**Background**
University teaching labs and small research groups need a humanoid robot for courses in walking, balance and vision. It works on a table or a clean floor beside students. We build about 30 a year and sell them ready to run.

**Goals**
- A small humanoid robot with 25 powered axes: waist, legs, arms, gripping hands and head.
- It walks, turns on one leg, gets up after a fall, aims a head camera and holds a pen, up to 50 g in each hand.
- Each leg opens sideways by at least 40 degrees.
- It walks for 0.15 h on one charge, drawing about 90 W.
- A student can change the battery, and take off the computer, without tools.
- A damaged arm can be exchanged without opening the trunk.
- One stop control takes power from every drive and leaves the computer running.

**Constraints**
- To fit the labs' lockers: no taller than 550 mm standing, no wider than 300 mm with the arms hanging.
- No more than 2.7 kg, so that it can be lifted with one hand.
- It runs on 11.1 V lithium packs, because the labs own the chargers.
- It carries the computer that the courses use: a 5 V board of 86.4 x 54.6 mm with four 3.2 mm holes and parts up to 13.5 mm tall. The network socket stays within reach.
- Indoors, dry, 15 to 30 °C, in short sessions.
- Parts and bought units should cost less than 2,500 euros a robot.
- The maker is a small prototype workshop. There is no money for moulds or press tools, and one technician assembles each robot with hand tools.

**Design reasoning**

**One leg decides the drives**

Twenty-five axes in 2.7 kg leave little for anything but drives. I budget 2.1 kg, but shells and screws tend to come out heavy, so I size the joints at 2.4 kg, with about 0.54 kg in each leg.

The worst steady load is the hip roll joint while the robot turns on one leg. The roll axis stands 53 mm off the middle. Trunk, arms and head hang 53 mm from it and the lifted leg 92.5 mm: (1.32 kg x 53 mm + 0.54 kg x 92.5 mm) x 9.81 = 1.18 N m.

I choose bus servos of 32 x 50 x 40 mm with driver, gears and position sensor in one case. There are two grades. The standard one stalls at 1.5 N m on 12 V, which is 1.13 N m when the pack is down to 9 V, so it would drop the hip. The fast one gives 1.8 N m, or 1.35 N m at 9 V, and just holds. The cost aim rules out the fast grade everywhere. Ten work from hip roll to ankle roll, and nine standard ones do the waist, hip yaw, shoulders and elbows.

At wrist, grip and neck I use six 9 g micro servos. An arm of about 0.275 kg, centred some 70 mm out, with 50 g at 148 mm asks 0.26 N m of the shoulder, against a lasting rating of 0.30. Two bus servos in the hand would add 0.09 kg at about 110 mm, or 0.10 N m, and break that. To hold 50 g by friction (0.3, two faces) the fingers press with 0.8 N at 37.5 mm: 0.03 N m of a rated 0.05.

**Packing the hips and ankles**

The three yaw servos stand side by side at 33 mm pitch, 1 mm apart. Stacking the waist servo above the others would lift 1.1 kg of upper body by more than a case width. A flat plate below and another above make the row into a box.

The hip roll servo lies on its side with its axis at the outer end. Turned round in the same room, its axis would stand 26 mm from the middle and halve the trunk's lever. But at 40 degrees outward the tail's corner would rise 37 mm above the axis, and the pelvis plate begins at 26.8 mm. With the tail inward it swings down instead. I pay for the leg's range with torque.

Roll and pitch do not cross at the hip; they are 42 mm apart. Crossing axes would put one case in front of the other and deepen the leg. The control software handles the offset.

At the ankle the roll servo stands upright behind the pitch servo, and the foot's yoke straddles the pitch servo. The roll axis lies 27 mm under the pitch axis. With the roll servo underneath it would be 54.5 mm, and the whole robot would stand 27.5 mm higher over a pad 57 mm wide.

With 78 mm thighs and 77 mm shins the robot stands about 480 mm tall.

**Joints that spare a plastic bearing**

The servo's output runs in a plain plastic bearing. A link hung on the horn alone would tilt it at every step, so the leg's pitch and roll joints, the shoulder roll and the elbow are forks. One arm is screwed to the horn; the other turns on an acetal bush on the back of the case. At the ankle roll that pivot sits on a bracket ahead of the pitch servo. The same bushes keep on the shells that cover the forks.

Waist, hip yaw and shoulder pitch have no room for a second arm. There a 30 mm acetal ring lies between case and driven part, shimmed to run 0.05 to 0.1 mm free. At the hip yaw it takes about 0.81 N m of tilt on one leg: 54 N at its 15 mm radius.

**Sheet for loads, prints for skin**

The skeleton is 1.52 mm 5052-H32, laser-cut and folded. Thirty robots pay for no tools, and milled brackets would spend the cost aim on chips. Printed ABS forks would need arms about 5 mm thick for the same stiffness, since aluminium is some 35 times stiffer and thickness counts cubed. Every joint would grow by 7 mm. At the hip yoke's 15 mm neck, 1.18 N m through one arm gives 1,180 / (1.52 x 15² / 6) = 21 MPa; the sheet yields near 190. It takes tight bends without cracking, with inside radii equal to its thickness.

The shells are printed in ABS, with walls mostly 1.5 to 2 mm. PLA softens near 60 °C, too close to a hard-worked servo. The halves part where a shell must close round a servo. Bushes, caps and rings are turned from acetal bar, and the small horn pilots from 6061.

**Power and leads that survive the motion**

A 1300 mAh pack holds 14.4 Wh; at 90 W that is 0.16 h. It sits in a tray behind a breastplate held by magnets, and its strap pulls it out. The computer has its own cover on hook-and-loop tape, with the network socket in its end.

One board in the chest carries a 15 A fuse and two switches in series. The second feeds all drives, so the latching stop button on the belly cuts them while the computer stays on. After a stop, start must be pressed again.

A leg with all six servos stalled draws 5 x 2.2 + 1.5 = 12.5 A, hence a 12 A slow fuse and 15 A plugs. Each servo has its own drop, because its 3 A plug could not carry its neighbours' current.

The arm's lead must survive 300 degrees of shoulder travel. It lies once round a spool, in a gap of 3.5 mm between chest and shoulder, and ends in a plug under the chest floor. The spool costs 2.5 mm a side, which the width limit allows. To change an arm, one cuts two ties, pulls the plug and opens the shoulder roll joint.

**Order of assembly**

The pelvis comes first, with its three servos, plates, rings and hip yokes. Each leg is built from the foot up with its loom laid in, then hung on its yoke. The pelvis shell drops over the looms. Chest floor, board, shoulder servos and deck follow, then the chest shells, the head and the arms. Battery, breastplate and computer go on last. At the bus servos' forks, except the ankle roll's, the idler's bush goes in first and centres the yoke before the horn screws are tightened.

**Check against the brief**

- 25 axes: met, 19 bus and 6 micro servos.
- Height: met, about 480 mm of the 550 allowed.
- Width: met, 262 mm over the elbow caps, against 300.
- Mass: to be weighed; the budget is 2.1 kg, and the 2.4 kg that the joints are sized for is also within the limit.
- Leg opening: designed for 45 degrees; to be swept with the looms in.
- 50 g a hand: within the lasting ratings by estimate; to be tested.
- Walking: steps to be tested; 0.15 h of them is not met, as it overloads the hip roll and knee servos.
- Turning, getting up and aiming the camera: to be tested.
- 0.15 h at 90 W: to be tested; the pack's nominal charge gives 0.16 h, a thin margin. If it falls short, a larger pack and tray are needed.
- 11.1 V packs, and battery and computer off without tools: met.
- Computer and network socket: met. The cover is 88 x 56 mm inside for the 86.4 x 54.6 mm board, with 14.3 mm above it for the 13.5 mm socket, which opens at the cover's end.
- Arm exchange with the trunk shut: met.
- Stop control: provided by the circuit; to be tested. If the computer is running on its own jack, plugging in a pack could start the drives and catch fingers, so the drives' switch has a reset that keeps it open when a pack goes in, until start is pressed.
- Indoor use: suitable for dry rooms; nothing is sealed. How hot the servos get in their shells during a session at 30 °C is still to be worked out.
- Cost: not costed; parts and bought units must be priced against the 2,500 euros before release. Mixed servo grades, folded sheet and printed shells serve it.
- No moulds or press tools: met. About 370 screws and nuts make assembly slow, though hand tools suffice once the clinch nuts and standoffs are pressed in.

The main weakness is the hip roll. Its 1.18 N m is more than three times the servo's lasting rating of 0.36. I estimate 0.6 N m at the knee on one leg, also above rating, and up to 0.32 on two. The robot may lift a foot only in passing and must rest on both feet; the servos' temperature cut-out is the last guard. In walking each leg stands alone about half the time, which heats the hip roll like a steady 1.18 x √0.5 = 0.83 N m. It needs a servo rated for that, its room, mass, current and price to be worked out; the knees need a straighter gait, below 0.36 / √0.5 = 0.51 N m on one leg. There are no brakes, so the robot sinks when power goes, also after a stop. On a table it could drop onto a student's feet, so each robot needs a fence to clamp round the table top. The fence must be 400 mm high, level with the top of the chest, so that the robot cannot topple over it. The bus servos' joint limits exist only in software. At 30 degrees of ankle roll the foot's rear arm would pass the brackets by under 1 mm, so the limit is 25 degrees, which leaves 1.7 mm.

The model that follows has neither the stronger hip roll servos nor the straighter gait nor the fence yet; all three hold up its release.

design.py (build123d, millimetres) builds the pieces and their assembly, and ends with product, the parts list, where each made piece names the folder of its shop programs. Its other words: bodies: what moves as one, the first standing still; joins: how the copies of a body hold; joints: a tree, each at 0 in the pose drawn; flexible: thin and springy; cables: drawn only; order: each copy with the way it comes from, and how far; show: about six seconds of the product at work; yearly: how many are made in a year; spec: the ratings, loads, sizes and flows of such a product; drives: what moves each axis; tools: tool points with their payload; balances: it walks, flies, swims or balances. Part 1 of 4:

FILE: design.py
"""Tabletop humanoid: 19 bus servos and 6 micro servos in an aluminium skeleton under printed shells. It faces +y; its right is +x."""

import functools
import math
from collections import defaultdict

from build123d import *


# Stock and walls
SHEET = 1.52  # 5052-H32
BEND = SHEET  # inside radius
WALL = 1.5  # printed shells
EDGE = 2.5  # rounding of the shells' edges
PLAY = 0.3  # round a printed or laser-cut seat
GAP = PLAY / 2  # each side of a fork or shell that slides over a servo; its screws draw it shut
PANEL, BEVEL = 1.6, 3.2  # height and flank of the raised panels

# Holes
M2, M2_FIT, M2_CLEAR, M2_SINK = 2.0, 2.1, 2.4, 4.5  # the fitted holes clock a bracket on its horn
M3, M3_CLEAR = 3.0, 3.4
PILOT, TAB_PILOT = 1.6, 1.35  # for 2 mm screws in plastic, and for the micro servos' 1.7 mm screws
CLINCH_HOLE = 4.2  # self-clinching nuts and standoffs
LEAD_HOLE, LEAD_SLOT, LEAD_SLIT = 6.0, 3.4, 2.4  # the arm's lead is pressed through the slit into its slot
ARM_LOOM, ARM_BEND = 2.8, 9.5  # the arm's six-core lead, and the radius of its fixed bends
PASSAGE = (12.6, 5.8)  # lets a loom's plugs through a web
TIE_WIDE, TIE_T, TIE_SPAN, TIE_HIGH = 2.5, 0.8, 5.0, 5.0  # cable ties and their loop
SCREW_PAD = 7.0  # a shell stays thick round a countersink
GROMMET_WALL, GROMMET_LIP = 1.0, 0.8

# Bus servo, with the sizes, holes and ratings of the AX-12A / AX-18A: axis along z, horn up, tail toward -y
SERVO_HALF, SERVO_NOSE, SERVO_TAIL = 16.0, 11.5, 38.5
SERVO_FLANGE, SERVO_CORE = 5.0, 12.3
SPINE_HALF, SPINE_END, SPINE_TOP = 9.0, 26.0, 17.3
HORN_D, HORN_FACE, HORN_BACK, HORN_CIRCLE = 22.0, 20.5, 17.7, 16.0
HORN_SEAT, IDLER_SEAT, PILOT_D = 19.3, 19.5, 8.0
ROW = 13.5  # flange holes, each side of the middle
STATIONS = (6.5, 14.5, 22.5, 30.5)  # flange holes, from the axis
TAIL_ROW, TAIL_STATION = 8.0, 36.0
SOCKET_X, SOCKET_AT = 5.3, 15.5  # two sockets side by side in the back face
PLUG_LONG, PLUG_THICK, PLUG_DEEP = 10.0, 4.0, 8.0  # Molex SPOX, three pins at 2.5 pitch; the wires leave its back
HORN_HOLES = [(HORN_CIRCLE / 2 * math.cos(math.radians(a)), HORN_CIRCLE / 2 * math.sin(math.radians(a))) for a in (45, 135, 225, 315)]
FLANGE_HOLES = [(s * ROW, -y) for s in (-1, 1) for y in STATIONS] + [(s * TAIL_ROW, -TAIL_STATION) for s in (-1, 1)]

# Micro servo, 9 g pattern: horn face on z = 0, tail toward -y
MICRO_HALF, MICRO_NOSE, MICRO_TAIL = 6.0, 6.0, 17.0
MICRO_TOP, MICRO_SEAT, MICRO_BOTTOM, MICRO_TAB = 7.0, 14.0, 30.0, 2.5
MICRO_HOLES, MICRO_EAR = (8.5, -19.5), 4.6  # 28 apart
MICRO_ARM, TAB_DEEP = HORN_CIRCLE / 2, 6.3
MICRO_LEAD, MICRO_GROOVE, MICRO_RELIEF = 27.0, (4.0, 0.75), 0.75  # its flat lead leaves the nose this far under the horn; groove for it, and room at the tail

# What every joint stacks up from its servo's middle
FRAME_FACE = SERVO_HALF + SHEET
FORK_IN = SERVO_HALF + GAP
FORK_OUT = FORK_IN + SHEET
LINK_HALF, LINK_IN = 19.5, FRAME_FACE + PLAY  # shells round a servo
YOKE_OUT = HORN_FACE + SHEET
YOKE_R, YOKE_REACH = 11.5, 23.0
COVER_LIP, COVER_IN, COVER_OUT = 20.7, 22.2, 24.5  # shells round a yoke
COVER_R = 19.0
HUB_D, HUB_STEP, HUB_NECK, HUB_JOURNAL = 22.4, 20.2, 11.5, 7.8
HUB_RISE = (2.9, 4.5, COVER_OUT - HORN_SEAT, 7.0)  # neck, step, flange and top over its seat
HUB_HEAD, HUB_BORE, HUB_HOLE = 4.2, 9.0, 20.7
HUB_FLOAT = IDLER_SEAT - HORN_SEAT
IDLER_COVER = COVER_OUT + HUB_FLOAT - 0.1  # a shell under a bush that sits on the idler
CAP_D, CAP_T, CAP_SPIGOT, CAP_TIGHT = 18.0, 1.0, 2.5, 0.1
RING_D, RING_BORE, RING_T = 30.0, 22.4, 2.6
SHIM = 0.3  # under a thrust ring; picked from 0.1 to 0.5 at each joint, so that the ring runs 0.05 to 0.1 free
CUP_D, CUP_HIGH, CUP_BORE, CUP_FLOOR = 7.9, 2.6, 6.0, 0.8  # the pilot on a horn that has no bush
SADDLE_IN, SADDLE_AT = 17.6, 13.5

# Legs
YAW_X, ROLL_OUT = 33.0, 20.0
HIP_DROP = SADDLE_IN + SHEET + YOKE_REACH
THIGH, SHIN, ANKLE_DROP, SOLE = 78.0, 77.0, 27.0, 32.0
HIP_NOSE, HIP_INNER, HIP_TOP, HIP_BOTTOM = 15.5, 40.4, 19.5, 18.5
THIGH_HALF, THIGH_TOP, THIGH_END, THIGH_PAD = 18.0, 15.0, 13.5, 23.0
SHIN_WEB, SHIN_SPAN, SHIN_GUARD, SHIN_PEAK = 21.5, (24.0, 50.0), (14.0, 57.0), 30.0
SHIN_PLUG, SHIN_PLUG_Z = (22.0, 5.2, 11.6), -sum(SHIN_SPAN) / 2  # MR30, mated
ANKLE_SERVO = 38.5  # roll servo behind the pitch axis
ANKLE_TOP, ANKLE_BOTTOM = 15.0, 40.4
FOOT_HALF, HEEL, TOE, FOOT_RIM = 31.0, 48.0, 52.0, 2.0
FOOT_EDGE, FOOT_RIDGE, FOOT_TROUGH, FOOT_RIDGE_X = 22.0, 19.5, 26.0, 22.0
PAD = 1.0
SOLE_TOP = SOLE - PAD - SHEET
FOOT_ARM = ANKLE_SERVO - HORN_FACE
FOOT_BOLTS = [(x, y) for x in (-6, 6) for y in (-8, 12)]
FOOT_SCREWS = [(x, y) for x in (-FOOT_RIDGE_X, FOOT_RIDGE_X) for y in (8 - HEEL, TOE - 12)]

# Pelvis: z = 0 on the hip roll axes, y = 0 on the yaw axes of hips and waist
PELVIS_DECK = 28.3  # top of the frame
YAW_Z = PELVIS_DECK + SERVO_HALF
YAW_DROP = YAW_Z - HORN_FACE
PELVIS_HALF, PELVIS_BACK, PELVIS_FRONT, PELVIS_BOTTOM, PELVIS_TOP = 52.5, 41.6, 17.0, 25.0, 67.0
TONGUE_R, TONGUE_PROUD, WAIST_GAP = 20.5, 2.9, 1.0
YAW_SCREWS = [(x, -STATIONS[1]) for x in (-ROW, ROW)] + [(x, -TAIL_STATION) for x in (-TAIL_ROW, TAIL_ROW)]
TIE_Z = YAW_Z + SERVO_HALF
TIE_SCREWS = [(s * x, -STATIONS[k]) for s in (-1, 1) for x, k in ((ROW, 1), (ROW, 3), (YAW_X - ROW, 0), (YAW_X - ROW, 3))]
WAIST_HORN, COLUMN_LONG = YAW_Z + HORN_FACE, 21.0
PELVIS_SCREWS = [(s * (YAW_X + ROW), -y) for s in (-1, 1) for y in STATIONS[::3]]
BELLY_T, BELLY_DISCS = 7.0, [(-12.5, 37.0), (12.5, 37.0)]  # the left disc is the start button, the right one the stop button
BUTTON_D, BUTTON_LONG, BUTTON_FACE = 12.0, 10.0, PELVIS_FRONT + BELLY_T + PANEL
GUARD_D, GUARD_HIGH, START_HIGH, STOP_HIGH = 23.8, 2.8, 1.8, 5.5  # over the buttons' seats: start lies sunk in its ring, stop stands out of it
WEB_IN, WEB_OUT = 11.0, 9.5  # the hip yoke's web from the yaw axis; its outer edge swings clear of the leg's loom
TAIL_WAY = (YAW_X / 2, 0.3 - SERVO_TAIL)  # between two yaw servos' tails
IMU_POSTS, IMU_LIFT = [(-7.5, -34.5), (7.5, -34.5)], 4.0

# Chest: origin under the shoulders, level with the pelvis's roof
WAIST_Y = 13.0
SHOULDER_SERVO, SHOULDER_Z = 57.5, 45.5
SPOOL_T, KEEL_BAR = 2.5, 1.6  # the spool opens the gap between chest and shoulder to 3.5, for the arm's lead
SHOULDER_X = SHOULDER_SERVO + HORN_FACE + SPOOL_T + YOKE_REACH
CHEST_HALF = SHOULDER_SERVO + LINK_HALF
COIL_X = (CHEST_HALF + SHOULDER_X - YOKE_REACH) / 2
CHEST_BACK, CHEST_FRONT, CHEST_BOTTOM, CHEST_TOP = 31.5, 47.0, 9.0, 78.0
CHEST_FLAT, CHEST_SIDE_FRONT, CHEST_SIDE_TOP = 49.0, 43.0, 66.5
CHEST_SEAM, SLOPE_VENT = 64.0, (61.0, -14.0)  # the line over the back panels, and the slot in each shoulder's slope
FRAME_BACK, FRAME_TAP = 19.5, 15.5
FLOOR_Z = WAIST_HORN + COLUMN_LONG - PELVIS_TOP
FLOOR_TOP = FLOOR_Z + SHEET
DECK_TOP = SHOULDER_Z + SADDLE_IN + SHEET
DOOR_HALF, DOOR_Z = 56.0, (15.0, 68.0)
MAGNET_D, MAGNET_T, MAGNET_FACE, MAGNETS = 5.0, 2.0, 42.0, [(-49.0, 40.0), (49.0, 40.0)]
BATTERY, BATTERY_Y, TAPE = (75.0, 21.0, 35.0), 31.5, 1.5
TRAY_T, TRAY_SCREWS, STRAP, STRAP_T = 2.6, [(-43.0, 30.5), (43.0, 30.5)], 25.0, 1.0
BATTERY_Z, BATTERY_BACK = FLOOR_TOP + TRAY_T, BATTERY_Y - BATTERY[1] / 2
BATTERY_PLUG, BATTERY_PLUG_AT = (21.0, 10.2, 5.2), (0.0, 28.0, BATTERY_Z + BATTERY[2] + STRAP_T)  # XT30, mated, on the strap
LEG_TIE, FLOOR_WAY = (44.0, -14.0), (52.0, 66.0, -16.5, -10.0)  # on the chest's floor
ARM_LANE, ARM_TIE, SOCKET_TIE, CHEST_WAY = COIL_X - 2 * ARM_BEND, -2.0, 27.0, (-4.0, 17.0)  # the arm's lead under the floor, and where it leaves the chest
ARM_PLUG, ARM_SOCKET_LONG, ARM_PLUG_Y = (9.8, 8.3, 8.0), 17.0, 16.0  # Micro-Fit 2 x 3, lying under the floor; where its halves meet
HATCH_HALF, HATCH_Z, PACK_TAPES = 38.0, (31.0, 56.0), (23.0, 64.0)  # behind the computer
BOARD, BOARD_LIFT = (72.0, 38.0, 1.6), 6.0
BOARD_POSTS = [(x, y) for x in (-32.5, 32.5) for y in (-15.5, 15.5)]
BOARD_Z, WIRE_PITCH, WIRE_HOLE = FLOOR_Z + BOARD_LIFT, 6.0, 2.15
SOCKETS = {"left leg": (-22.5, -15.0), "right leg": (22.5, -15.0), "computer": (-4.0, -15.3), "inertial board": (11.3, -15.3), "left arm": (-30.5, -4.5),
           "right arm": (30.5, -4.5), "buttons": (32.3, 7.4), "waist": (-23.0, 15.0), "head tilt": (-12.6, 15.0), "head pan": (-3.4, 15.0),
           "speakers": (-32.3, 7.4), "battery": (21.5, 15.3)}  # all on top: the rear row behind the hatch, the front row behind the door
PACK_HALF, PACK_HIGH, PACK_DEEP, PACK_SPLIT, PACK_R = 45.5, 29.5, 22.0, 6.2, 4.5
PACK_FACE, PACK_Z = 23.4, 44.5
COMPUTER, COMPUTER_AT = (86.4, 54.6, 1.6), 4.6
COMPUTER_HOLES = [(-28.6, -24.1), (-28.6, 24.1), (37.4, -21.0), (37.4, 21.0)]  # BeagleBone pattern
NETWORK, POWER_JACK = (-6.0, 10.0, 13.5), (-22.0, -13.0, 11.0)  # from, to, height
MINI_USB, MICRO_HDMI, MICRO_SD = (12.0, 19.7, 3.9), (-6.0, 0.5, 2.9), (3.0, 17.0, 1.8)  # under the board
HEADER_X, HEADER_Z, HEADER_HIGH, HEADER_PLUG = -24.5, 24.15, 8.5, (33.5, 6.0, 5.4)
COMPUTER_TOP = -COMPUTER_AT - COMPUTER[2]
USB_HEAD, RADIO, RADIO_AT = (46.0, 50.0, -14.4, -8.5), (24.0, 4.0, 13.0), (-8.0, 11.0)

# Neck and head: the head's origin is on the tilt axis
PAN_Z, CLAMP_T = DECK_TOP + MICRO_SEAT, 6.0
COLLAR_TOP, COLLAR_SCREWS = 81.6, [(x, y) for x in (-13.0, 13.0) for y in (-10.0, 10.0)]
TILT_Y, NECK = 3.0, 23.0
NECK_STEM, NECK_BASE, NECK_IN, NECK_OUT, NECK_HALF = 22.0, (COLLAR_TOP + PLAY - PAN_Z, 8.5), 16.0, 18.5, 14.0
NECK_SEAT, NECK_WAY = 4.0, (9.6, 5.4)  # under the horn screws' heads; the stem's two windows
HEAD_HALF, CHEEK = 20.6, 7.0
SKULL = [(3, 14.5, 24.5), (-13, -1, 3.5), (23, -3, 6), (8, 16, 21)]  # centres and radii of its side view
FACE_Y = SKULL[3][0] + SKULL[3][2]
FIN_PITCH, FIN_T, FIN_TIP = 7.3, 2.8, (-13.0, 54.5)
EAR_D, EAR_IN, EAR_OUT, EAR_PIN = 25.5, 19.2, 28.0, 5.0
SPEAKER_D, SPEAKER_T, SPEAKER_SEAT = 16.0, 3.5, 21.0
CHEEK_SCREWS = [(22.5, 1.0), (20.0, 21.5)]
LENS_D, LENS_Z, EYES = 8.0, 5.0, [(-9.5, 18.0), (9.5, 18.0)]
CAMERA_HALF, CAMERA_DEEP, CAMERA_PLUG, CAMERA_PLUG_Z = 8.0, 6.0, (5.0, 2.9, 2.0), 3.5  # JST SH, four pins, on the back of its board

# Arms: the hand's origin is on the wrist horn, the fingers' on the grip axis
ELBOW_Y, UPPER_ARM = 15.0, 70.0
ARM_HALF, ARM_STEP, ARM_HOOD, ARM_VISOR = 18.0, 49.0, 20.7, 23.0
ARM_WEB = UPPER_ARM - SADDLE_IN - SHEET
ARM_WAY = (-14.0, -41.6)  # the end of the slot by which the lead enters the arm, in the armpit
WRIST_WAY = HORN_HOLES[1]  # the hand's lead passes the forearm beside the horn
SHOULDER_R, SHOULDER_ROOF, SHOULDER_LOW = 23.0, 21.5, 25.0
FOREARM_R, FOREARM_BACK = 14.0, 36.0
GRIP_X, GRIP_Z = 12.5, 17.5
PALM_IN, PALM_HALF, PALM_TOP, PALM_END = 11.0, 23.1, 3.3, 33.0
HAND_IN, HAND_HALF, HOOD_R = 23.5, 27.5, 14.2
KNUCKLE, FINGER_TIP, FINGER_GAP = (HOOD_R - 9, -28.5, 9.0), (-16.0, -52.5, 7.5), 1.2
FINGER_CREASE = (-15.5, -41.3)  # the line across their inside
FINGER_REACH = (0.0, 2.0, 3.0, 2.0)  # beyond the little finger
THUMB_Y = (-2.5, 8.5)
WRIST_RING, WRIST_GAP, WRIST_POST = 28.0, 0.25, 4.0
HAND_PLUG, HAND_PLUGS = (4.2, 6.8, 13.0), [(-6.5, 17.0), (0.5, 17.0)]  # in the palm's well

STRIDE = {"hip yaw": (0, 0), "hip roll": (0, 0), "hip pitch": (46, -17), "knee": (69, 61), "ankle pitch": (23, 31), "ankle roll": (0, 0),
          "shoulder pitch": (-12, 21), "shoulder roll": (16, 12), "elbow": (0, 0), "wrist": (10, 45), "grip": (0, 0)}
HIP_HEIGHT = SOLE + ANKLE_DROP + SHIN * math.cos(math.radians(STRIDE["ankle pitch"][0])) + THIGH * math.cos(math.radians(STRIDE["hip pitch"][0])) + HIP_DROP

CUT, KEEP = Mode.SUBTRACT, Mode.INTERSECT
X, Y, Z = Vector(1, 0, 0), Vector(0, 1, 0), Vector(0, 0, 1)


# Sketches. Seen along x they are drawn in (y, z), along y in (x, z), along z in (x, y).

def traced(arcs):
    """The face inside a ring of arcs (start, middle, end) and the lines between them."""
    with BuildSketch() as sketch:
        with BuildLine():
            for (start, middle, end), (following, _, _) in zip(arcs, arcs[1:] + arcs[:1]):
                if (end - start).length > 1e-6:
                    ThreePointArc(start, middle, end)
                if (following - end).length > 1e-6:
                    Line(end, following)
        make_face()
    return sketch.sketch


def rounded(*corners):
    """A polygon of corners (u, v) or (u, v, radius)."""
    points, arcs = [Vector(*c[:2]) for c in corners], []
    for k, (point, corner) in enumerate(zip(points, corners)):
        radius = corner[2] if len(corner) > 2 else 0
        back, on = (points[k - 1] - point).normalized(), (points[(k + 1) % len(points)] - point).normalized()
        half = math.acos(back.dot(on)) / 2
        run = radius / math.tan(half)
        arcs.append((point + back * run, point + (back + on).normalized() * (radius / math.sin(half) - radius), point + on * run))
    return traced(arcs)


def belt(*circles, inset=0.0):
    """The outline of a belt led anticlockwise round circles (u, v, radius); a negative radius is a hollow."""
    circles = [(Vector(u, v), r - inset) for u, v, r in circles]
    leaves = [math.atan2((b - a).Y, (b - a).X) - math.acos((ra - rb) / (b - a).length) for (a, ra), (b, rb) in zip(circles, circles[1:] + circles[:1])]
    arcs = []
    for k, (centre, radius) in enumerate(circles):
        sweep = (leaves[k] - leaves[k - 1]) % math.copysign(math.tau, radius)
        arcs.append(tuple(centre + Vector(math.cos(leaves[k - 1] + f * sweep), math.sin(leaves[k - 1] + f * sweep)) * radius for f in (0, 0.5, 1)))
    return traced(arcs)


def rect(u0, u1, v0, v1, radius=0.0):
    return rounded((u0, v0, radius), (u1, v0, radius), (u1, v1, radius), (u0, v1, radius))


def discs(points, d):
    with BuildSketch() as sketch:
        with Locations(*points):
            Circle(d / 2)
    return sketch.sketch


def disc(d, u=0.0, v=0.0):
    return discs([(u, v)], d)


def both(*corners):
    """The corners of one half of an outline, and their mirror images about u = 0."""
    return [*corners, *((-c[0], *c[1:]) for c in reversed(corners))]


def octagon(u, v, corner):
    return rounded(*both((u - corner, -v), (u, corner - v), (u, v - corner), (u - corner, v)))


def channel(u0, u1, web, tip):
    """The section of a sheet U: inside from u0 to u1, the outside of its web at v = web, its legs out to tip."""
    inner = web + math.copysign(SHEET, tip - web)
    return rounded((u0 - SHEET, tip), (u0 - SHEET, web, BEND + SHEET), (u1 + SHEET, web, BEND + SHEET), (u1 + SHEET, tip), (u1, tip), (u1, inner, BEND), (u0, inner, BEND), (u0, tip))


def horn_pattern(u=0.0, v=0.0, d=M2_FIT):
    """Four M2 on a 16 circle round a pilot hole: the bus servo's horn."""
    return discs([(u + a, v + b) for a, b in HORN_HOLES], d) + disc(PILOT_D, u, v)


def passage(u=0.0, v=0.0, turn=0):
    return Pos(u, v) * Rot(0, 0, turn) * rect(-PASSAGE[0] / 2, PASSAGE[0] / 2, -PASSAGE[1] / 2, PASSAGE[1] / 2, 1)


def tie_slots(u, v, span=TIE_SPAN):
    """For a cable tie round a lead that runs along u."""
    first, second = (rect(u - TIE_WIDE / 2 - PLAY, u + TIE_WIDE / 2 + PLAY, v + s * (span / 2 - PLAY), v + s * (span / 2 + TIE_T + 0.5), 0.4) for s in (-1, 1))
    return first + second


def spine_way(u=0.0, v=0.0, tail=-1):
    """Room in a frame for a servo's horn, the spine of its case and its plug."""
    wide, narrow = SOCKET_X + PLUG_LONG / 2 + PLAY, SPINE_HALF + PLAY
    slot = rounded(*both((wide, 0), (wide, tail * (SOCKET_AT + 3)), (narrow, tail * (SOCKET_AT + 5)), (narrow, tail * (SPINE_END + PLAY), 1)))
    return Pos(u, v) * (disc(HORN_D + 1.2) + slot)


def plug_window(u=0.0, v=0.0, turn=0, side=1):
    """Room in a shell for the wires that leave a servo's back and turn toward its axis; the joint's cheek hides it. Not turned, the tail points to -v."""
    return Pos(u, v) * Rot(0, 0, turn) * rounded((0, 0), (0, -SOCKET_AT - 1.8, 1), (side * 9, -SOCKET_AT - 1.8, 2), (side * 10.2, -5))


# Features

def across(axis, at):
    return {"x": Plane.YZ.offset(at), "y": Plane.XZ.offset(-at), "z": Plane.XY.offset(at)}[axis]


def prism(sketch, axis, start, end, mode=Mode.ADD, edge=0.0, ends=(0, 1)):
    """Extrudes a sketch along an axis; edge rounds the start (0) and the end (1)."""
    way = {"x": X, "y": Y, "z": Z}[axis] * math.copysign(1, end - start)
    solid = extrude(across(axis, start) * sketch, abs(end - start), dir=way, mode=Mode.PRIVATE)
    if edge:
        faces = solid.faces().filter_by(Axis((0, 0, 0), way)).group_by(Axis((0, 0, 0), way))
        solid = solid.solid().fillet(edge, [e for k in ends for face in faces[-k] for e in face.edges()])
    if mode != Mode.PRIVATE:
        add(solid, mode=mode)
    return solid


def panel(sketch, plane, way=1, height=PANEL, bevel=BEVEL, mode=Mode.ADD):
    """A raised panel with sloping flanks, on the side of the plane that way points to."""
    face = (plane * sketch).face()
    face = face if face.normal_at().dot(plane.z_dir) * way > 0 else -face
    return extrude(face, height, taper=math.degrees(math.atan2(bevel, height)), mode=mode)


def sink(points, axis, face, to, d=M2_CLEAR, head=M2_SINK):
    """Countersunk holes from a face."""
    prism(discs(points, d), axis, face, to, CUT)
    depth = (head - d) / 2
    for point in points:
        with Locations(Plane(across(axis, face).from_local_coords(point), z_dir={"x": X, "y": Y, "z": Z}[axis] * math.copysign(1, to - face))):
            Cone(head / 2, d / 2, depth, align=(Align.CENTER, Align.CENTER, Align.MIN), mode=CUT)


def pads(points, axis, wall, face):
    """Seats for screws inside a shell; their slopes lead it over the frame."""
    for point in points:
        with Locations(Plane(across(axis, wall).from_local_coords(point), z_dir={"x": X, "y": Y, "z": Z}[axis] * math.copysign(1, face - wall))):
            Cone(SCREW_PAD / 2, SCREW_PAD / 2 - 1, abs(face - wall), align=(Align.CENTER, Align.CENTER, Align.MIN))


def turned(*profile):
    """Revolves corners (diameter, z) about z."""
    revolve(Plane.XZ * rounded(*((c[0] / 2, *c[1:]) for c in profile)), Axis.Z)


def mirrored(part):
    with BuildPart() as other:
        add(part)
        mirror(about=Plane.YZ, mode=Mode.REPLACE)
    return other.part


# Turned pieces

HUB_PROFILE = [(HUB_JOURNAL - 0.8, 0), (HUB_JOURNAL, 0.4), (HUB_JOURNAL, HUB_RISE[0]), (HUB_NECK, HUB_RISE[0]), (HUB_NECK, HUB_RISE[1]), (HUB_STEP, HUB_RISE[1]),
               (HUB_STEP, HUB_RISE[2]), (HUB_D, HUB_RISE[2]), (HUB_D, HUB_RISE[3] - 1), (HUB_D - 2, HUB_RISE[3])]
CAP_PROFILE = [(HUB_BORE + CAP_TIGHT - 0.6, -CAP_SPIGOT), (HUB_BORE + CAP_TIGHT, 0.5 - CAP_SPIGOT), (HUB_BORE + CAP_TIGHT, 0), (CAP_D - 1.2, 0), (CAP_D, 0.3),
               (CAP_D, CAP_T - 0.4), (CAP_D - 0.8, CAP_T)]
CAP_POCKET = 7.0


def make_joint_bush():
    """Journal of a yoke's free arm, pilot of its driven arm; the flange keeps the shell on."""
    with BuildPart() as bush:
        turned((M3_CLEAR, 0), *HUB_PROFILE, (HUB_BORE, HUB_RISE[3]), (HUB_BORE, HUB_HEAD), (M3_CLEAR, HUB_HEAD))
    return bush.part


def make_joint_cap():
    """Its spigot is knurled; a blade under its bevelled rim lifts it."""
    with BuildPart() as cap:
        turned((0, -0.5), (CAP_POCKET, -0.5), (CAP_POCKET, -CAP_SPIGOT), *CAP_PROFILE, (0, CAP_T))
    return cap.part


CUP_PROFILE = [(CUP_D - 0.6, CUP_HIGH), (CUP_D, CUP_HIGH - 0.3), (CUP_D, 0.3), (CUP_D - 0.6, 0)]


def make_horn_pilot():
    """Under the horn's centre screw; it centres the bracket that hangs on the horn."""
    with BuildPart() as pilot:
        turned(*CUP_PROFILE, (M3_CLEAR, 0), (M3_CLEAR, CUP_FLOOR), (CUP_BORE, CUP_FLOOR), (CUP_BORE, CUP_HIGH))
    return pilot.part


def make_thrust_ring():
    with BuildPart() as ring:
        prism(disc(RING_D) - disc(RING_BORE), "z", 0, RING_T)
        chamfer(ring.edges().filter_by(GeomType.CIRCLE).sort_by(SortBy.RADIUS)[-2:], 0.3)
    return ring.part



@functools.cache
def plain_yoke():
    """Joint axis along z, web toward -y."""
    with BuildPart() as yoke:
        prism(channel(-HORN_FACE, HORN_FACE, -YOKE_REACH, YOKE_R).rotate(Axis.Z, -90), "x", -YOKE_R, YOKE_R)
        prism(rounded((-YOKE_R, -YOKE_REACH), (YOKE_R, -YOKE_REACH), (YOKE_R, YOKE_R, YOKE_R), (-YOKE_R, YOKE_R, YOKE_R)), "z", -YOKE_OUT, YOKE_OUT, KEEP)
        prism(horn_pattern(), "z", -YOKE_OUT, YOKE_OUT, CUT)
    return yoke.part


def make_yoke():
    """Hip pitch; the leg's loom passes its web."""
    with BuildPart() as yoke:
        add(plain_yoke())
        prism(horn_pattern() + passage(turn=90), "y", -YOKE_REACH, SHEET - YOKE_REACH, CUT)
    return yoke.part


def make_elbow_yoke():
    """Its web takes the wrist servo's arm, and is notched for the hand's lead."""
    along, beside = WRIST_WAY[1], WRIST_WAY[0]
    with BuildPart() as yoke:
        add(plain_yoke())
        notch = rect(along - 2.5, YOKE_R + 3, beside - 4.5, beside + 4.5, 2)
        prism(discs(HORN_HOLES[::2], M2_FIT) + notch, "y", -YOKE_REACH, SHEET - YOKE_REACH, CUT)
    return yoke.part


def make_shoulder_yoke():
    """Its web is countersunk, for the arm's hood to pass."""
    with BuildPart() as yoke:
        add(plain_yoke())
        prism(disc(PILOT_D), "y", -YOKE_REACH, SHEET - YOKE_REACH, CUT)
        sink(HORN_HOLES, "y", SHEET - YOKE_REACH, -YOKE_REACH)
    return yoke.part


def make_saddle():
    """Straddles one side of a bus servo, in the servo's coordinates, and offers a horn pattern."""
    lip, first, last = SPINE_HALF + 0.5, -2.5, -STATIONS[3] - 3.5
    with BuildPart() as saddle:
        prism(channel(-FORK_IN, FORK_IN, SADDLE_IN + SHEET, lip).rotate(Axis.Z, -90), "y", first, last)
        prism(disc(HORN_D + 1.2), "z", -FORK_OUT, FORK_OUT, CUT)
        prism(horn_pattern(-SADDLE_AT) + passage(-SADDLE_AT), "x", SADDLE_IN, SADDLE_IN + SHEET, CUT)
        prism(discs([(ROW, -y) for y in STATIONS[1:3]], M2_CLEAR), "z", -FORK_OUT, FORK_OUT, CUT)
        for s in (-1, 1):
            sink([(ROW, -y) for y in STATIONS[::3]], "z", s * FORK_OUT, s * FORK_IN)
    return saddle.part


def make_hip_yoke():
    """Hangs on the yaw horn, over x = ROLL_OUT, and carries the roll axis (y). The whole thrust ring bears on the round of its web."""
    outer, inner = ROLL_OUT - WEB_OUT, ROLL_OUT + WEB_IN
    with BuildPart() as yoke:
        prism(channel(-HORN_FACE, HORN_FACE, YAW_DROP, -YOKE_R), "x", -YOKE_R, inner)
        arm = belt((0, 0, YOKE_R), (inner - 3, YAW_DROP - 5, 3), (outer + 2, YAW_DROP - 7, 2)) + rect(outer, inner, YAW_DROP - 5, YAW_DROP)
        arm += rounded((outer, YAW_DROP - 4), (outer, YAW_DROP - 10), (ROLL_OUT, YAW_DROP - 4))
        prism(arm, "y", -YOKE_OUT, YOKE_OUT, KEEP)
        prism(disc(RING_D, ROLL_OUT), "z", YAW_DROP - SHEET, YAW_DROP)
        prism(horn_pattern(), "y", -YOKE_OUT, YOKE_OUT, CUT)
        prism(horn_pattern(ROLL_OUT), "z", YAW_DROP - SHEET, YAW_DROP, CUT)
    return yoke.part


THIGH_TIES = [(y, z) for y in (-TAIL_ROW, TAIL_ROW) for z in (-TAIL_STATION, TAIL_STATION - THIGH)]
THIGH_SCREWS = (-STATIONS[0], STATIONS[0] - THIGH)


def make_thigh_plate():
    """Ties the hip pitch and knee servos tail to tail; y runs along the thigh."""
    with BuildPart() as plate:
        prism(rect(-SERVO_HALF - 0.2, SERVO_HALF + 0.2, 2.5 - THIGH, -2.5, 2) - spine_way() - spine_way(0, -THIGH, 1), "z", 0, SHEET)
        prism(discs([(x, y) for x in (-ROW, ROW) for y in THIGH_SCREWS], M2_CLEAR), "z", 0, SHEET, CUT)
        sink(THIGH_TIES, "z", SHEET, 0)
    return plate.part


def make_shin_channel():
    top, bottom = (-z for z in SHIN_SPAN)
    with BuildPart() as shin:
        prism(channel(-HORN_FACE, HORN_FACE, SHIN_WEB, -YOKE_R), "z", YOKE_R, -SHIN - YOKE_R)
        arm = belt((0, 0, YOKE_R), (0, -SHIN, YOKE_R)) + rounded((SHIN_WEB, top), (SHIN_WEB - 6, top, 2), (0, top + 16), (0, bottom - 16), (SHIN_WEB - 6, bottom, 2), (SHIN_WEB, bottom))
        prism(arm - belt((2, -25, 6.5), (2, 25 - SHIN, 6.5)), "x", -YOKE_OUT, YOKE_OUT, KEEP)
        windows = rect(-14, -5, bottom + 6, top - 6, 3) + rect(5, 14, bottom + 6, top - 6, 3)
        prism(windows + tie_slots(0, SHIN_PLUG_Z, SHIN_PLUG[2]), "y", SHIN_WEB - SHEET, SHIN_WEB, CUT)
        prism(horn_pattern() + horn_pattern(0, -SHIN), "x", -YOKE_OUT, YOKE_OUT, CUT)
    return shin.part


ANKLE_BAND = (SPINE_END + 0.5 - ANKLE_DROP, SERVO_TAIL + 0.2 - ANKLE_DROP)  # flanges over the roll servo's tail
ANKLE_TIES = [(y, -STATIONS[2]) for y in (-ROW, ROW)]
ANKLE_SCREWS = [(y, -STATIONS[0]) for y in (-ROW, ROW)]
ANKLE_KEEL = -ANKLE_DROP - 5


def band_holes(side):
    return [(side * ROW, STATIONS[3] - ANKLE_DROP), (-TAIL_ROW, TAIL_STATION - ANKLE_DROP), (TAIL_ROW, TAIL_STATION - ANKLE_DROP)]


def make_ankle_frame():
    """From the roll servo's back, along the pitch servo, round to the foot's front pivot. The keel ends ahead of the foot yoke's rear arm, which swings past it."""
    back, front, nose = -ANKLE_SERVO - SERVO_HALF, IDLER_SEAT - SHEET, SERVO_HALF + 0.2
    with BuildPart() as frame:
        prism(channel(back, front, -FRAME_FACE, nose).rotate(Axis.Z, -90).mirror(Plane.XZ), "z", ANKLE_KEEL, ANKLE_BAND[1])
        side = rounded((IDLER_SEAT, ANKLE_KEEL), (IDLER_SEAT, -2.5), (-SPINE_HALF, -2.5),
                       (-SPINE_HALF, ANKLE_BAND[1]), (back - SHEET, ANKLE_BAND[1]),
                       (back - SHEET, ANKLE_BAND[0]), (back + 7, ANKLE_BAND[0], 3), (-14, ANKLE_KEEL, 3))
        prism(side - spine_way() - rect(-SPINE_HALF - 2.6, 0, 0, 20) - disc(12, -27, -5), "x", -FRAME_FACE, nose, KEEP)
        prism(rounded((6, ANKLE_KEEL), (nose, ANKLE_KEEL), (nose, 0), (BEND - SERVO_HALF + 2, 0), (BEND - SERVO_HALF + 2, -2.5), (6, ANKLE_KEEL + 9)), "y", front, IDLER_SEAT, CUT)
        prism(disc(CLINCH_HOLE, 0, -ANKLE_DROP), "y", front, IDLER_SEAT, CUT)
        prism(discs(band_holes(1), M2_CLEAR), "y", back, back - SHEET, CUT)
        prism(discs(ANKLE_SCREWS, M2_CLEAR), "x", -FRAME_FACE, -SERVO_HALF, CUT)
        sink(ANKLE_TIES, "x", -FRAME_FACE, -SERVO_HALF)
    return frame.part


def make_ankle_stay():
    """From the roll servo's horn side to the other flank of the pitch servo. The keel's round rear corner clears the foot yoke."""
    back, nose, tip, heel = SERVO_HALF - ANKLE_SERVO, SERVO_HALF + 1.5, 0.1 - SERVO_HALF, ANKLE_BAND[0] - 9
    with BuildPart() as stay:
        prism(rounded((tip, back), (FRAME_FACE, back, BEND + SHEET), (FRAME_FACE, nose), (SERVO_HALF, nose), (SERVO_HALF, back + SHEET, BEND), (tip, back + SHEET)),
              "z", ANKLE_KEEL, ANKLE_BAND[1])
        side = rounded((nose, ANKLE_KEEL, 2), (nose, -2.5, 2), (-SPINE_HALF, -2.5), (-SPINE_HALF, ANKLE_BAND[1]), (back, ANKLE_BAND[1]), (back, heel),
                       (-nose - 0.5, heel, 0.7), (-nose - 0.5, ANKLE_KEEL, 6))
        prism(side - spine_way() - rect(-SPINE_HALF - 2.6, 0, 0, 20), "x", tip, FRAME_FACE, KEEP)
        prism(rect(tip - 5, SPINE_HALF + 0.5, heel - 5, ANKLE_BAND[0], 1), "y", back, back + SHEET, CUT)
        prism(discs(band_holes(-1), M2_CLEAR), "y", back, back + SHEET, CUT)
        prism(discs(ANKLE_SCREWS, M2_CLEAR), "x", FRAME_FACE, SERVO_HALF, CUT)
        sink(ANKLE_TIES, "x", FRAME_FACE, SERVO_HALF)
    return stay.part


def make_foot_yoke():
    """The front arm's wide holes pass the driver to the horn screws."""
    with BuildPart() as yoke:
        prism(channel(SHEET - FOOT_ARM, HORN_FACE, -SOLE_TOP, YOKE_R), "x", -YOKE_R, YOKE_R)
        prism(rounded(*both((YOKE_R, -SOLE_TOP), (YOKE_R, YOKE_R - 2.2, 7))), "y", -FOOT_ARM, YOKE_OUT, KEEP)
        prism(horn_pattern(), "y", -FOOT_ARM, 0, CUT)
        prism(horn_pattern(d=3.8), "y", 0, YOKE_OUT, CUT)
        prism(discs(FOOT_BOLTS, M2_CLEAR), "z", -SOLE_TOP, SHEET - SOLE_TOP, CUT)
    return yoke.part


def sole_outline(inset):
    return rect(inset - FOOT_HALF, FOOT_HALF - inset, inset - HEEL, TOE - inset, 5.5 - inset)


def make_sole_plate():
    with BuildPart() as plate:
        prism(sole_outline(FOOT_RIM + PLAY), "z", 0, SHEET)
        for end, way in ((-HEEL, 1), (TOE, -1)):
            prism(rounded(*both((19, end + 7 * way, 3), (7, end + 24 * way, 4))), "z", 0, SHEET, CUT)
        for s in (-1, 1):
            prism(rect(s * 15, s * 24, -9, 13, 4), "z", 0, SHEET, CUT)
        sink(FOOT_BOLTS + FOOT_SCREWS, "z", 0, SHEET)
    return plate.part


def make_grip_pad():
    """A blade lifts it at the two slots in its heel."""
    with BuildPart() as pad:
        prism(sole_outline(FOOT_RIM + PLAY), "z", 0, PAD)
        for s in (-1, 1):
            prism(rect(s * 16, s * 25, -HEEL, 5 - HEEL, 1), "z", 0, PAD, CUT)
    return pad.part


def make_pelvis_frame():
    """The yaw servos of hips and waist stand on it side by side. Its edge is cut back where the leads come down."""
    edge = YAW_X + SERVO_HALF
    with BuildPart() as frame:
        prism(rounded(*both((edge, -SERVO_TAIL - 1, 5), (edge, RING_D / 2, 10))), "z", PELVIS_DECK - SHEET, PELVIS_DECK)
        for axis in (-YAW_X, 0, YAW_X):
            prism(spine_way(axis) + discs([(axis + x, y) for x, y in YAW_SCREWS], M2_CLEAR), "z", PELVIS_DECK - SHEET, PELVIS_DECK, CUT)
        ways = rect(edge - 2.5, edge + 3, -4, 4, 2) + rect(-edge - 3, 2.5 - edge, -4, 4, 2) + rect(-TAIL_WAY[0] - 3.5, 3.5 - TAIL_WAY[0], -SERVO_TAIL - 4, TAIL_WAY[1] + 3, 2)
        prism(ways, "z", PELVIS_DECK - SHEET, PELVIS_DECK, CUT)
    return frame.part


def make_pelvis_tie():
    """Joins the three servos' tops, so that the pelvis is a box; carries the waist's thrust ring and the inertial board."""
    edge, back = YAW_X - ROW + 3.2, -STATIONS[3] - 3.5
    with BuildPart() as tie:
        outline = rounded(*both((11.5, -SERVO_TAIL - 0.5, 2), (11.5, back, 1), (edge, back, 3), (edge, -2, 3), (RING_D / 2 - 5, RING_D / 2, 8)))
        prism(outline - spine_way() - discs(TIE_SCREWS, M2_CLEAR) - discs(IMU_POSTS, CLINCH_HOLE), "z", TIE_Z, TIE_Z + SHEET)
    return tie.part


def chest_bridge(web, side, front, ties):
    """A long U over the outer flanges of both shoulder servos; side is the row that it takes, below (-1) or above (1) their axis."""
    inner, row = SHOULDER_SERVO + FORK_IN, SHOULDER_Z + side * ROW
    prism(channel(-inner, inner, web, SHOULDER_Z + side * (SPINE_HALF + 0.5)), "y", -FRAME_BACK, front)
    prism(disc(HORN_D + 1.2, 0, SHOULDER_Z) + disc(M2_CLEAR, STATIONS[2], row) + disc(CLINCH_HOLE, -FRAME_TAP, row), "x", -CHEST_HALF, CHEST_HALF, CUT)
    for s in (-1, 1):
        sink([(y, row) for y in ties], "x", s * (inner + SHEET), s * inner)


FLOOR_TIES, DECK_TIES = STATIONS[::3], STATIONS[:2]


def make_chest_floor():
    with BuildPart() as floor:
        chest_bridge(FLOOR_Z, -1, STATIONS[3] + 4.5, FLOOR_TIES)
        prism(disc(PILOT_D, 0, WAIST_Y) + discs(BOARD_POSTS, CLINCH_HOLE) + discs(TRAY_SCREWS, M2_CLEAR), "z", FLOOR_Z, FLOOR_TOP, CUT)
        sink([(x, WAIST_Y + y) for x, y in HORN_HOLES], "z", FLOOR_TOP, FLOOR_Z)  # flush, clear of the battery
        for s in (-1, 1):
            x0, x1, y0, y1 = FLOOR_WAY
            windows = rect(s * x0, s * x1, y0, y1, 2) + rect(s * 17, s * 38, -9, 9, 6) + rect(s * 43, s * 67, 3, 21, 7)
            arm_ties = Pos(s * ARM_LANE, 0) * Rot(0, 0, 90) * (tie_slots(ARM_TIE, 0) + tie_slots(SOCKET_TIE, 0, ARM_PLUG[0]))
            prism(windows + arm_ties + tie_slots(s * LEG_TIE[0], LEG_TIE[1]), "z", FLOOR_Z, FLOOR_TOP, CUT)
    return floor.part


def make_chest_deck():
    """Cut back over the battery and its plug."""
    with BuildPart() as deck:
        chest_bridge(DECK_TOP, 1, STATIONS[2] + 4.5, DECK_TIES)
        window = rect(-MICRO_TAIL - 0.2, MICRO_NOSE + 0.2, -MICRO_HALF - PLAY, MICRO_HALF + PLAY, 0.5)
        window += rect(0, MICRO_HOLES[0] - 0.8, -MICRO_GROOVE[0] / 2, MICRO_GROOVE[0] / 2, 0.5)  # passes the servo's lead
        leads = rect(-28, 28, -15.5, -9.5, 2.9) + rect(-34, 34, 10, 16, 2.9)
        prism(window + leads + belt(*[(x, 0, M2_CLEAR / 2) for x in MICRO_HOLES]) + rect(-40, 40, 20, 40, 3), "z", DECK_TOP - SHEET, DECK_TOP, CUT)
        for s in (-1, 1):
            prism(rect(s * 42, s * 67, 5 - FRAME_BACK, 16, 5), "z", DECK_TOP - SHEET, DECK_TOP, CUT)
    return deck.part


def make_arm_link():
    """Takes the shoulder roll servo by its tail and bolts to the elbow servo's saddle. The arm's lead is tied to its rear leg."""
    half, tip = TAIL_ROW + 4, 4.5 - TAIL_STATION
    with BuildPart() as link:
        prism(channel(-FORK_IN, FORK_IN, -ARM_WEB, tip), "x", -half, half)
        prism(rounded((-half, -ARM_WEB), (half, -ARM_WEB), (half, tip, 3), (-half, tip, 3)), "y", -FORK_OUT, FORK_OUT, KEEP)
        prism(horn_pattern(0, ELBOW_Y - SADDLE_AT) + passage(0, ELBOW_Y - SADDLE_AT, 90), "z", -ARM_WEB, SHEET - ARM_WEB, CUT)
        prism(tie_slots(0, ARM_WAY[1], ARM_LOOM), "y", -FORK_OUT, -FORK_IN, CUT)
        for s in (-1, 1):
            sink([(x, -TAIL_STATION) for x in (-TAIL_ROW, TAIL_ROW)], "y", s * FORK_OUT, s * FORK_IN)
    return link.part


# Leg shells

HIP_LID_SCREWS = [(STATIONS[1], -ROW), (STATIONS[2], -ROW)]


def hip_outline(inset=0.0):
    """The upper corner of its nose is well rounded: as the leg rolls out, the leg's loom lies between it and the hip yoke."""
    return belt((13 - HIP_NOSE, 13 - HIP_BOTTOM, 13), (HIP_INNER - 3, 3 - HIP_BOTTOM, 3), (HIP_INNER - 3, HIP_TOP - 4.7, 3), (14 - HIP_NOSE, HIP_TOP - 14, 14), inset=inset)


def hip_panel(plane, way):
    """The D beside the roll cap."""
    panel(belt((12.5, -12, 2.5), (27, -6.5, 8), (27, 7.5, 8), (8.5, 14.5, 2.5), (0, 0, -14)), plane, way, bevel=2.4)


@functools.cache
def make_left_hip_cover():
    """Slides on from behind; +x points to the other leg. Its top is open for the hip yoke's swing."""
    back = -IDLER_COVER
    with BuildPart() as cover:
        prism(hip_outline(), "y", back, COVER_IN, edge=2, ends=(0,))
        for s in (-1, 1):
            cheek = rounded((-COVER_R, -12), (-COVER_R, -HIP_DROP - COVER_R, COVER_R), (COVER_R, -HIP_DROP - COVER_R, COVER_R), (COVER_R, -12))
            prism(cheek, "x", SADDLE_AT + s * COVER_LIP, SADDLE_AT + s * COVER_OUT, edge=1.5, ends=(1,))
        prism(hip_outline(WALL) + rect(2, HIP_INNER - WALL, 0, HIP_TOP + 1) + rect(2, HIP_INNER + 1, HIP_TOP - 4.5, HIP_TOP + 1) + rect(SADDLE_AT - COVER_LIP,
                        SADDLE_AT + COVER_LIP, -HIP_BOTTOM - 1, 0), "y", back + 2, COVER_IN, CUT)
        prism(rounded((-YOKE_R - PLAY, -15), (-YOKE_R - PLAY, -HIP_DROP - YOKE_R - PLAY, YOKE_R), (30, -HIP_DROP - YOKE_R - PLAY), (30, -15)), "x",
              SADDLE_AT - COVER_IN, SADDLE_AT + COVER_IN, CUT)
        for s in (-1, 1):
            prism(rounded((0, 0), (10, 0), (10, HIP_TOP + 1), (-HIP_NOSE, HIP_TOP + 1), (-HIP_NOSE, 12)), "y", s * (HORN_FACE - 0.5), s * (IDLER_COVER - 2), CUT)
        prism(rect(STATIONS[3] + 1, SERVO_TAIL - 1, -7, 4, 1), "y", back + 1, -SERVO_HALF - 0.2)  # bears on the servo's tail
        hip_panel(across("y", back), 1)
        prism(disc(HUB_HOLE), "y", back, -COVER_IN, CUT)
        prism(disc(HUB_HOLE, 0, -HIP_DROP), "x", SADDLE_AT - COVER_OUT, SADDLE_AT + COVER_OUT, CUT)
    return cover.part


def make_right_hip_cover():
    return mirrored(make_left_hip_cover())


@functools.cache
def make_left_hip_lid():
    front = COVER_OUT - HUB_FLOAT
    with BuildPart() as lid:
        prism(hip_outline(), "y", COVER_IN, front, edge=1.5, ends=(1,))
        prism(discs(HIP_LID_SCREWS, 5.6), "y", FORK_OUT, COVER_IN)
        prism(disc(HUB_HOLE), "y", COVER_IN, front, CUT)
        prism(rect(SADDLE_AT - THIGH_HALF, SADDLE_AT + THIGH_HALF, -HIP_BOTTOM - 2, 1 - HIP_BOTTOM, 1), "y", COVER_IN, front, CUT)  # for the raised thigh
        sink(HIP_LID_SCREWS, "y", front, FORK_OUT)
    return lid.part

def make_right_hip_lid():
    return mirrored(make_left_hip_lid())


THIGH_SIDE = [(6 - THIGH_HALF, THIGH_TOP - 6, 6), (5 - THIGH_HALF, 5 - THIGH - THIGH_END, 5), (THIGH_HALF - 11, 11 - THIGH - THIGH_END, 11),
              (THIGH_PAD - 12, -60, 12), (THIGH_HALF + 60, -22, -60), (THIGH_HALF - 14, THIGH_TOP - 14, 14)]
THIGH_WAY = 1.0  # the lead's hole in the top, behind the axis


def thigh_half(side):
    """Back (-1) or front (1) half; the knee end is open."""
    prism(belt(*THIGH_SIDE), "x", -LINK_HALF, LINK_HALF, edge=EDGE)
    prism(belt(*THIGH_SIDE, inset=WALL) + rect(5 - THIGH_HALF, THIGH_HALF - 11, -THIGH - THIGH_END - 1, -THIGH), "x", -LINK_IN, LINK_IN, CUT)
    prism(belt(*THIGH_SIDE, inset=EDGE), "x", WALL - LINK_HALF, LINK_HALF - WALL, CUT)
    for s in (-1, 1):
        pads([(side * ROW, z) for z in THIGH_SCREWS], "x", s * (LINK_HALF - WALL), s * FORK_OUT)
    prism(discs([(0, 0), (0, -THIGH)], HORN_D + 1.2) + plug_window(side=-1) + plug_window(0, -THIGH, 180), "x", -LINK_HALF, LINK_HALF, CUT)
    prism(disc(LEAD_HOLE + 1, 0, -THIGH_WAY), "z", 0, THIGH_TOP, CUT)
    for s in (-1, 1):
        sink([(side * ROW, z) for z in THIGH_SCREWS], "x", s * LINK_HALF, s * FRAME_FACE)
    split(bisect_by=Plane.XZ, keep=Keep.BOTTOM if side > 0 else Keep.TOP)


def make_thigh_back():
    with BuildPart() as shell:
        thigh_half(-1)
        for inset, mode in ((0, Mode.ADD), (WALL, CUT)):
            panel(belt((0, -26, 13), (0, -56, 13), inset=inset / 4), across("y", inset - THIGH_HALF), mode=mode)
    return shell.part


def make_thigh_front():
    """With a long panel and a knee pad, which follow its curve."""
    with BuildPart() as shell:
        thigh_half(1)
        skin = prism(belt(*THIGH_SIDE, inset=-1) - belt(*THIGH_SIDE, inset=0.5), "x", -LINK_HALF, LINK_HALF, Mode.PRIVATE)
        for y, z, lean, long in ((THIGH_HALF + 0.3, -33, 0.11, 22), (THIGH_PAD - 2.2, -68, -0.23, 9.5)):
            add(panel(octagon(15.5, long, 6), Plane((0, y, z), x_dir=X, z_dir=(0, 1, lean)), height=3.6, bevel=4.4, mode=Mode.PRIVATE) & skin)
    return shell.part


def make_shin_shell():
    """Slides on from the front; open behind, for the thigh and the ankle box to fold into."""
    top, bottom = (-z for z in SHIN_SPAN)
    side = [(0, 0, COVER_R), (-135, -SHIN / 2, -120), (0, -SHIN, COVER_R), (SHIN_PEAK - 15, bottom - 2, 12), (SHIN_PEAK - 12, top - 3, 12)]
    with BuildPart() as shell:
        prism(belt(*side), "x", -COVER_OUT, COVER_OUT, edge=2)
        guard = rect(COVER_R, 40, -SHIN_GUARD[1], -SHIN_GUARD[0]) - belt(*side, inset=WALL)
        ribs = rect(SHIN_WEB + 0.2, 40, top - WALL, top) + rect(SHIN_WEB + 0.2, 40, bottom, bottom + WALL)
        prism(rect(-30, 45, -SHIN - 30, 30) - guard - ribs, "x", -COVER_IN, COVER_IN, CUT)
        prism((belt(*side, inset=EDGE) & rect(-30, SHIN_WEB - 2, -SHIN - 30, 30)) - discs([(0, 0), (0, -SHIN)], HUB_D + 3), "x", WALL - COVER_OUT, COVER_OUT - WALL, CUT)
        prism(discs([(0, 0), (0, -SHIN)], HUB_HOLE), "x", -COVER_OUT, COVER_OUT, CUT)
        panel(octagon(19, 11, 5), Plane((0, SHIN_PEAK - 1.8, -39.5), x_dir=X, z_dir=(0, 25, -3)), height=1.2, bevel=2)
    return shell.part


ANKLE_BACK, ANKLE_FRONT = -ANKLE_SERVO - IDLER_COVER + 0.1, IDLER_COVER
ANKLE_WAY = 9.0  # the leads' slot in the top, from the seam forward


def ankle_half(side):
    """Back (-1) or front (1) half of the box; its floor is open for the foot yoke."""
    def outline(inset):
        back, front, low, top = ANKLE_BACK + inset, ANKLE_FRONT - inset, inset - ANKLE_BOTTOM, ANKLE_TOP - inset
        return rounded((back, low, 3.5 - inset), (front, low, 3.5 - inset), (front, top, 20 - inset), (back, top, 3.5 - inset))

    prism(outline(0), "x", -LINK_HALF, LINK_HALF, edge=3)
    prism(outline(3), "x", WALL - LINK_HALF, LINK_HALF - WALL, CUT)
    prism(rect(3 - LINK_HALF, LINK_HALF - 3, 3 - ANKLE_BOTTOM, ANKLE_TOP - 3.5) - disc(HUB_D + 3, 0, -ANKLE_DROP), "y", ANKLE_BACK + WALL, -ANKLE_SERVO, CUT)
    room = rounded((-ANKLE_SERVO - COVER_IN, WALL - ANKLE_BOTTOM, 2), (-FOOT_ARM - 1.5, WALL - ANKLE_BOTTOM), (-FOOT_ARM - 1.5, -ANKLE_BOTTOM - 1), (COVER_IN + 0.3, -ANKLE_BOTTOM - 1),
                   (COVER_IN + 0.3, ANKLE_TOP - WALL, 18), (-ANKLE_SERVO - COVER_IN, ANKLE_TOP - WALL, 2))
    prism(room, "x", -LINK_IN, LINK_IN, CUT)
    for s in (-1, 1):
        pads([(side * ROW, -STATIONS[0])], "x", s * (LINK_HALF - WALL), s * FORK_OUT)
    for y0, y1 in ((-FOOT_ARM - 1, SHEET + 1 - FOOT_ARM), (HORN_FACE - 1, COVER_IN + 0.3)):
        prism(rect(y0, y1, -ANKLE_BOTTOM - 1, -ANKLE_DROP - 2), "x", -LINK_HALF, LINK_HALF, CUT)
    prism(disc(HORN_D + 1.2) + plug_window(side=-1), "x", -LINK_HALF, LINK_HALF, CUT)
    prism(disc(HUB_HOLE, 0, -ANKLE_DROP), "y", ANKLE_BACK, ANKLE_FRONT, CUT)
    prism(rect(-4.5, 4.5, -2, ANKLE_WAY, 2), "z", 0, ANKLE_TOP, CUT)
    for s in (-1, 1):
        sink([(side * ROW, -STATIONS[0])], "x", s * LINK_HALF, s * FRAME_FACE)
    split(bisect_by=Plane.XZ, keep=Keep.BOTTOM if side > 0 else Keep.TOP)


def make_ankle_back():
    with BuildPart() as shell:
        ankle_half(-1)
    return shell.part


def make_ankle_front():
    with BuildPart() as shell:
        ankle_half(1)
    return shell.part


def make_foot_shell():
    """Two ridges and a trough in which the ankle box rolls; the sole plate lies in its rim."""
    rim = 0.5 - SOLE

    def wave(drop):
        return rounded(*both((FOOT_HALF + 1, rim - 1), (FOOT_HALF + 1, -FOOT_EDGE - drop), (FOOT_RIDGE_X - 1, 0.8 - FOOT_RIDGE - drop, 10 - drop), (8, -FOOT_TROUGH - drop, 18 + drop)))

    with BuildPart() as shell:
        prism(sole_outline(0), "z", rim, -FOOT_RIDGE + 1)
        prism(wave(0), "y", -HEEL, TOE, KEEP)
        toe = rounded(*both((FOOT_RIDGE_X, -SOLE_TOP), (FOOT_RIDGE_X, -FOOT_RIDGE - 1.2)))
        prism(toe, "y", ANKLE_FRONT + 6, TOE)
        prism(rounded((TOE - 16, 1 - FOOT_RIDGE), (TOE + 1, 1 - FOOT_RIDGE), (TOE + 1, -FOOT_EDGE - 1)), "x", -FOOT_HALF, FOOT_HALF, CUT)
        band = prism(sole_outline(-1) - sole_outline(0.6), "z", rim, 0, Mode.PRIVATE)
        add(band - prism(wave(1.6), "y", -HEEL - 1, TOE + 1, Mode.PRIVATE), mode=CUT)  # the step that follows the upper edge
        prism(sole_outline(FOOT_RIM), "z", rim, -SOLE_TOP, CUT)
        hollow = prism(wave(WALL), "y", 3.5 - HEEL, ANKLE_FRONT + 8, Mode.PRIVATE) + prism(rect(-FOOT_HALF, FOOT_HALF, ANKLE_FRONT + 8, TOE), "z", rim, -FOOT_EDGE - 2.2, Mode.PRIVATE)
        add(hollow & prism(sole_outline(3.5) - discs(FOOT_SCREWS, 6.4), "z", rim, 0, Mode.PRIVATE), mode=CUT)
        prism(rect(-YOKE_R - PLAY, YOKE_R + PLAY, -FOOT_ARM - PLAY, YOKE_OUT + PLAY), "z", rim, 0, CUT)
        prism(discs(FOOT_SCREWS, PILOT), "z", -SOLE_TOP, 6.9 - SOLE_TOP, CUT)
    return shell.part


# Trunk shells

def make_pelvis_shell():
    """Drops over the three servos. The round tongue behind and the belly plate in front, with its two ringed buttons and keel, screen the waist."""
    rim, front, tongue = PELVIS_TOP + CHEST_BOTTOM - WAIST_GAP, PELVIS_FRONT + BELLY_T, -PELVIS_BACK - TONGUE_PROUD
    notch = (0, PELVIS_BOTTOM - 2, -6.5)
    left, right = ((x, z, z - PELVIS_BOTTOM) for x, z in BELLY_DISCS)
    belly = [(-45, PELVIS_BOTTOM + 4, 4), left, notch, right, (45, PELVIS_BOTTOM + 4, 4), (82, 58, -40), (40, rim - 3, 3), (-40, rim - 3, 3), (-82, 58, -40)]
    with BuildPart() as shell:
        for inset, mode in ((0, Mode.ADD), (WALL, CUT)):
            prism(rect(inset - PELVIS_HALF, PELVIS_HALF - inset, inset - PELVIS_BACK, PELVIS_FRONT - inset, 5 - inset), "z", PELVIS_BOTTOM, PELVIS_TOP - inset, mode,
                  edge=4.5 - inset, ends=(1,))
        prism(discs(PELVIS_SCREWS, 5.6), "z", TIE_Z, PELVIS_TOP - 1)
        panel(belt((-37, 40, 10), (37, 40, 10), (43, 58.5, 4), (29.5, 58.5, 4), (0, PELVIS_TOP, -26), (-29.5, 58.5, 4), (-43, 58.5, 4)), across("y", -PELVIS_BACK), height=1.4)
        prism(disc(2 * TONGUE_R + 3, 0, PELVIS_TOP), "y", -PELVIS_BACK - PANEL, 0.2 - PELVIS_BACK, CUT)
        prism(rect(-TONGUE_R, TONGUE_R, WALL - PELVIS_BACK, -19) + disc(RING_D + 1.6), "z", TIE_Z, PELVIS_TOP, CUT)  # the waist and its leads
        for inset, mode in ((0, Mode.ADD), (WALL, CUT)):
            radius = TONGUE_R - inset
            prism(rounded(*both((radius, PELVIS_TOP - radius, radius), (radius, rim - inset))), "y", tongue + inset, WALL - PELVIS_BACK, mode)
        prism(belt(*belly), "y", PELVIS_FRONT, front, edge=1.2, ends=(1,))
        prism(rect(-40, 40, PELVIS_TOP - 5, PELVIS_TOP), "y", PELVIS_FRONT - 4.5, PELVIS_FRONT)
        prism(belt(*belly, inset=WALL), "y", PELVIS_FRONT, front - WALL, CUT)
        prism(rect(-39, 39, PELVIS_BOTTOM + WALL, PELVIS_TOP - 5, 2) - disc(17, *notch[:2]), "y", PELVIS_FRONT - WALL, PELVIS_FRONT, CUT)
        for s in (-1, 1):  # a channel that holds the leg's loom clear of the hip yoke
            for y in (-2.4, 3.6):
                prism(rounded((s * (PELVIS_HALF - 1), PELVIS_BOTTOM), (s * (YAW_X + SERVO_HALF + PLAY), PELVIS_BOTTOM + 1.5), (s * (YAW_X + SERVO_HALF + PLAY), YAW_Z),
                              (s * (PELVIS_HALF - 1), YAW_Z + 3)), "y", y - 1.2, y)
        prism(disc(RING_D + 1.6), "z", TIE_Z, PELVIS_TOP, CUT)
        for x, z in BELLY_DISCS:
            panel(disc(GUARD_D, x, z), across("y", front - 1.2), -1, 1.2 + PANEL + GUARD_HIGH, 1.2)
            panel(rounded((x * 2.05, 29), (x * 3.6, 29, 3), (x * 3.2, 46, 3), (x * 2.05, 43)), across("y", front), -1, 1, 1.5)
            panel(rounded((x * 0.8, 51, 2), (x * 2, 48, 3), (x * 3.1, 52, 3), (x * 3.1, rim - 3, 2), (x * 0.8, rim - 3, 2)), across("y", front), -1, 1, 1.5)
        panel(rounded((0, 45), (7, 51), (5.5, rim - 3), (-5.5, rim - 3), (-7, 51)), across("y", front), -1, bevel=2)
        prism(discs(BELLY_DISCS, BUTTON_D + PLAY), "y", PELVIS_FRONT, BUTTON_FACE, CUT)
        prism(discs(BELLY_DISCS, CAP_D + 0.8), "y", BUTTON_FACE, BUTTON_FACE + GUARD_HIGH, CUT)
        sink(PELVIS_SCREWS, "z", PELVIS_TOP, TIE_Z)
    return shell.part
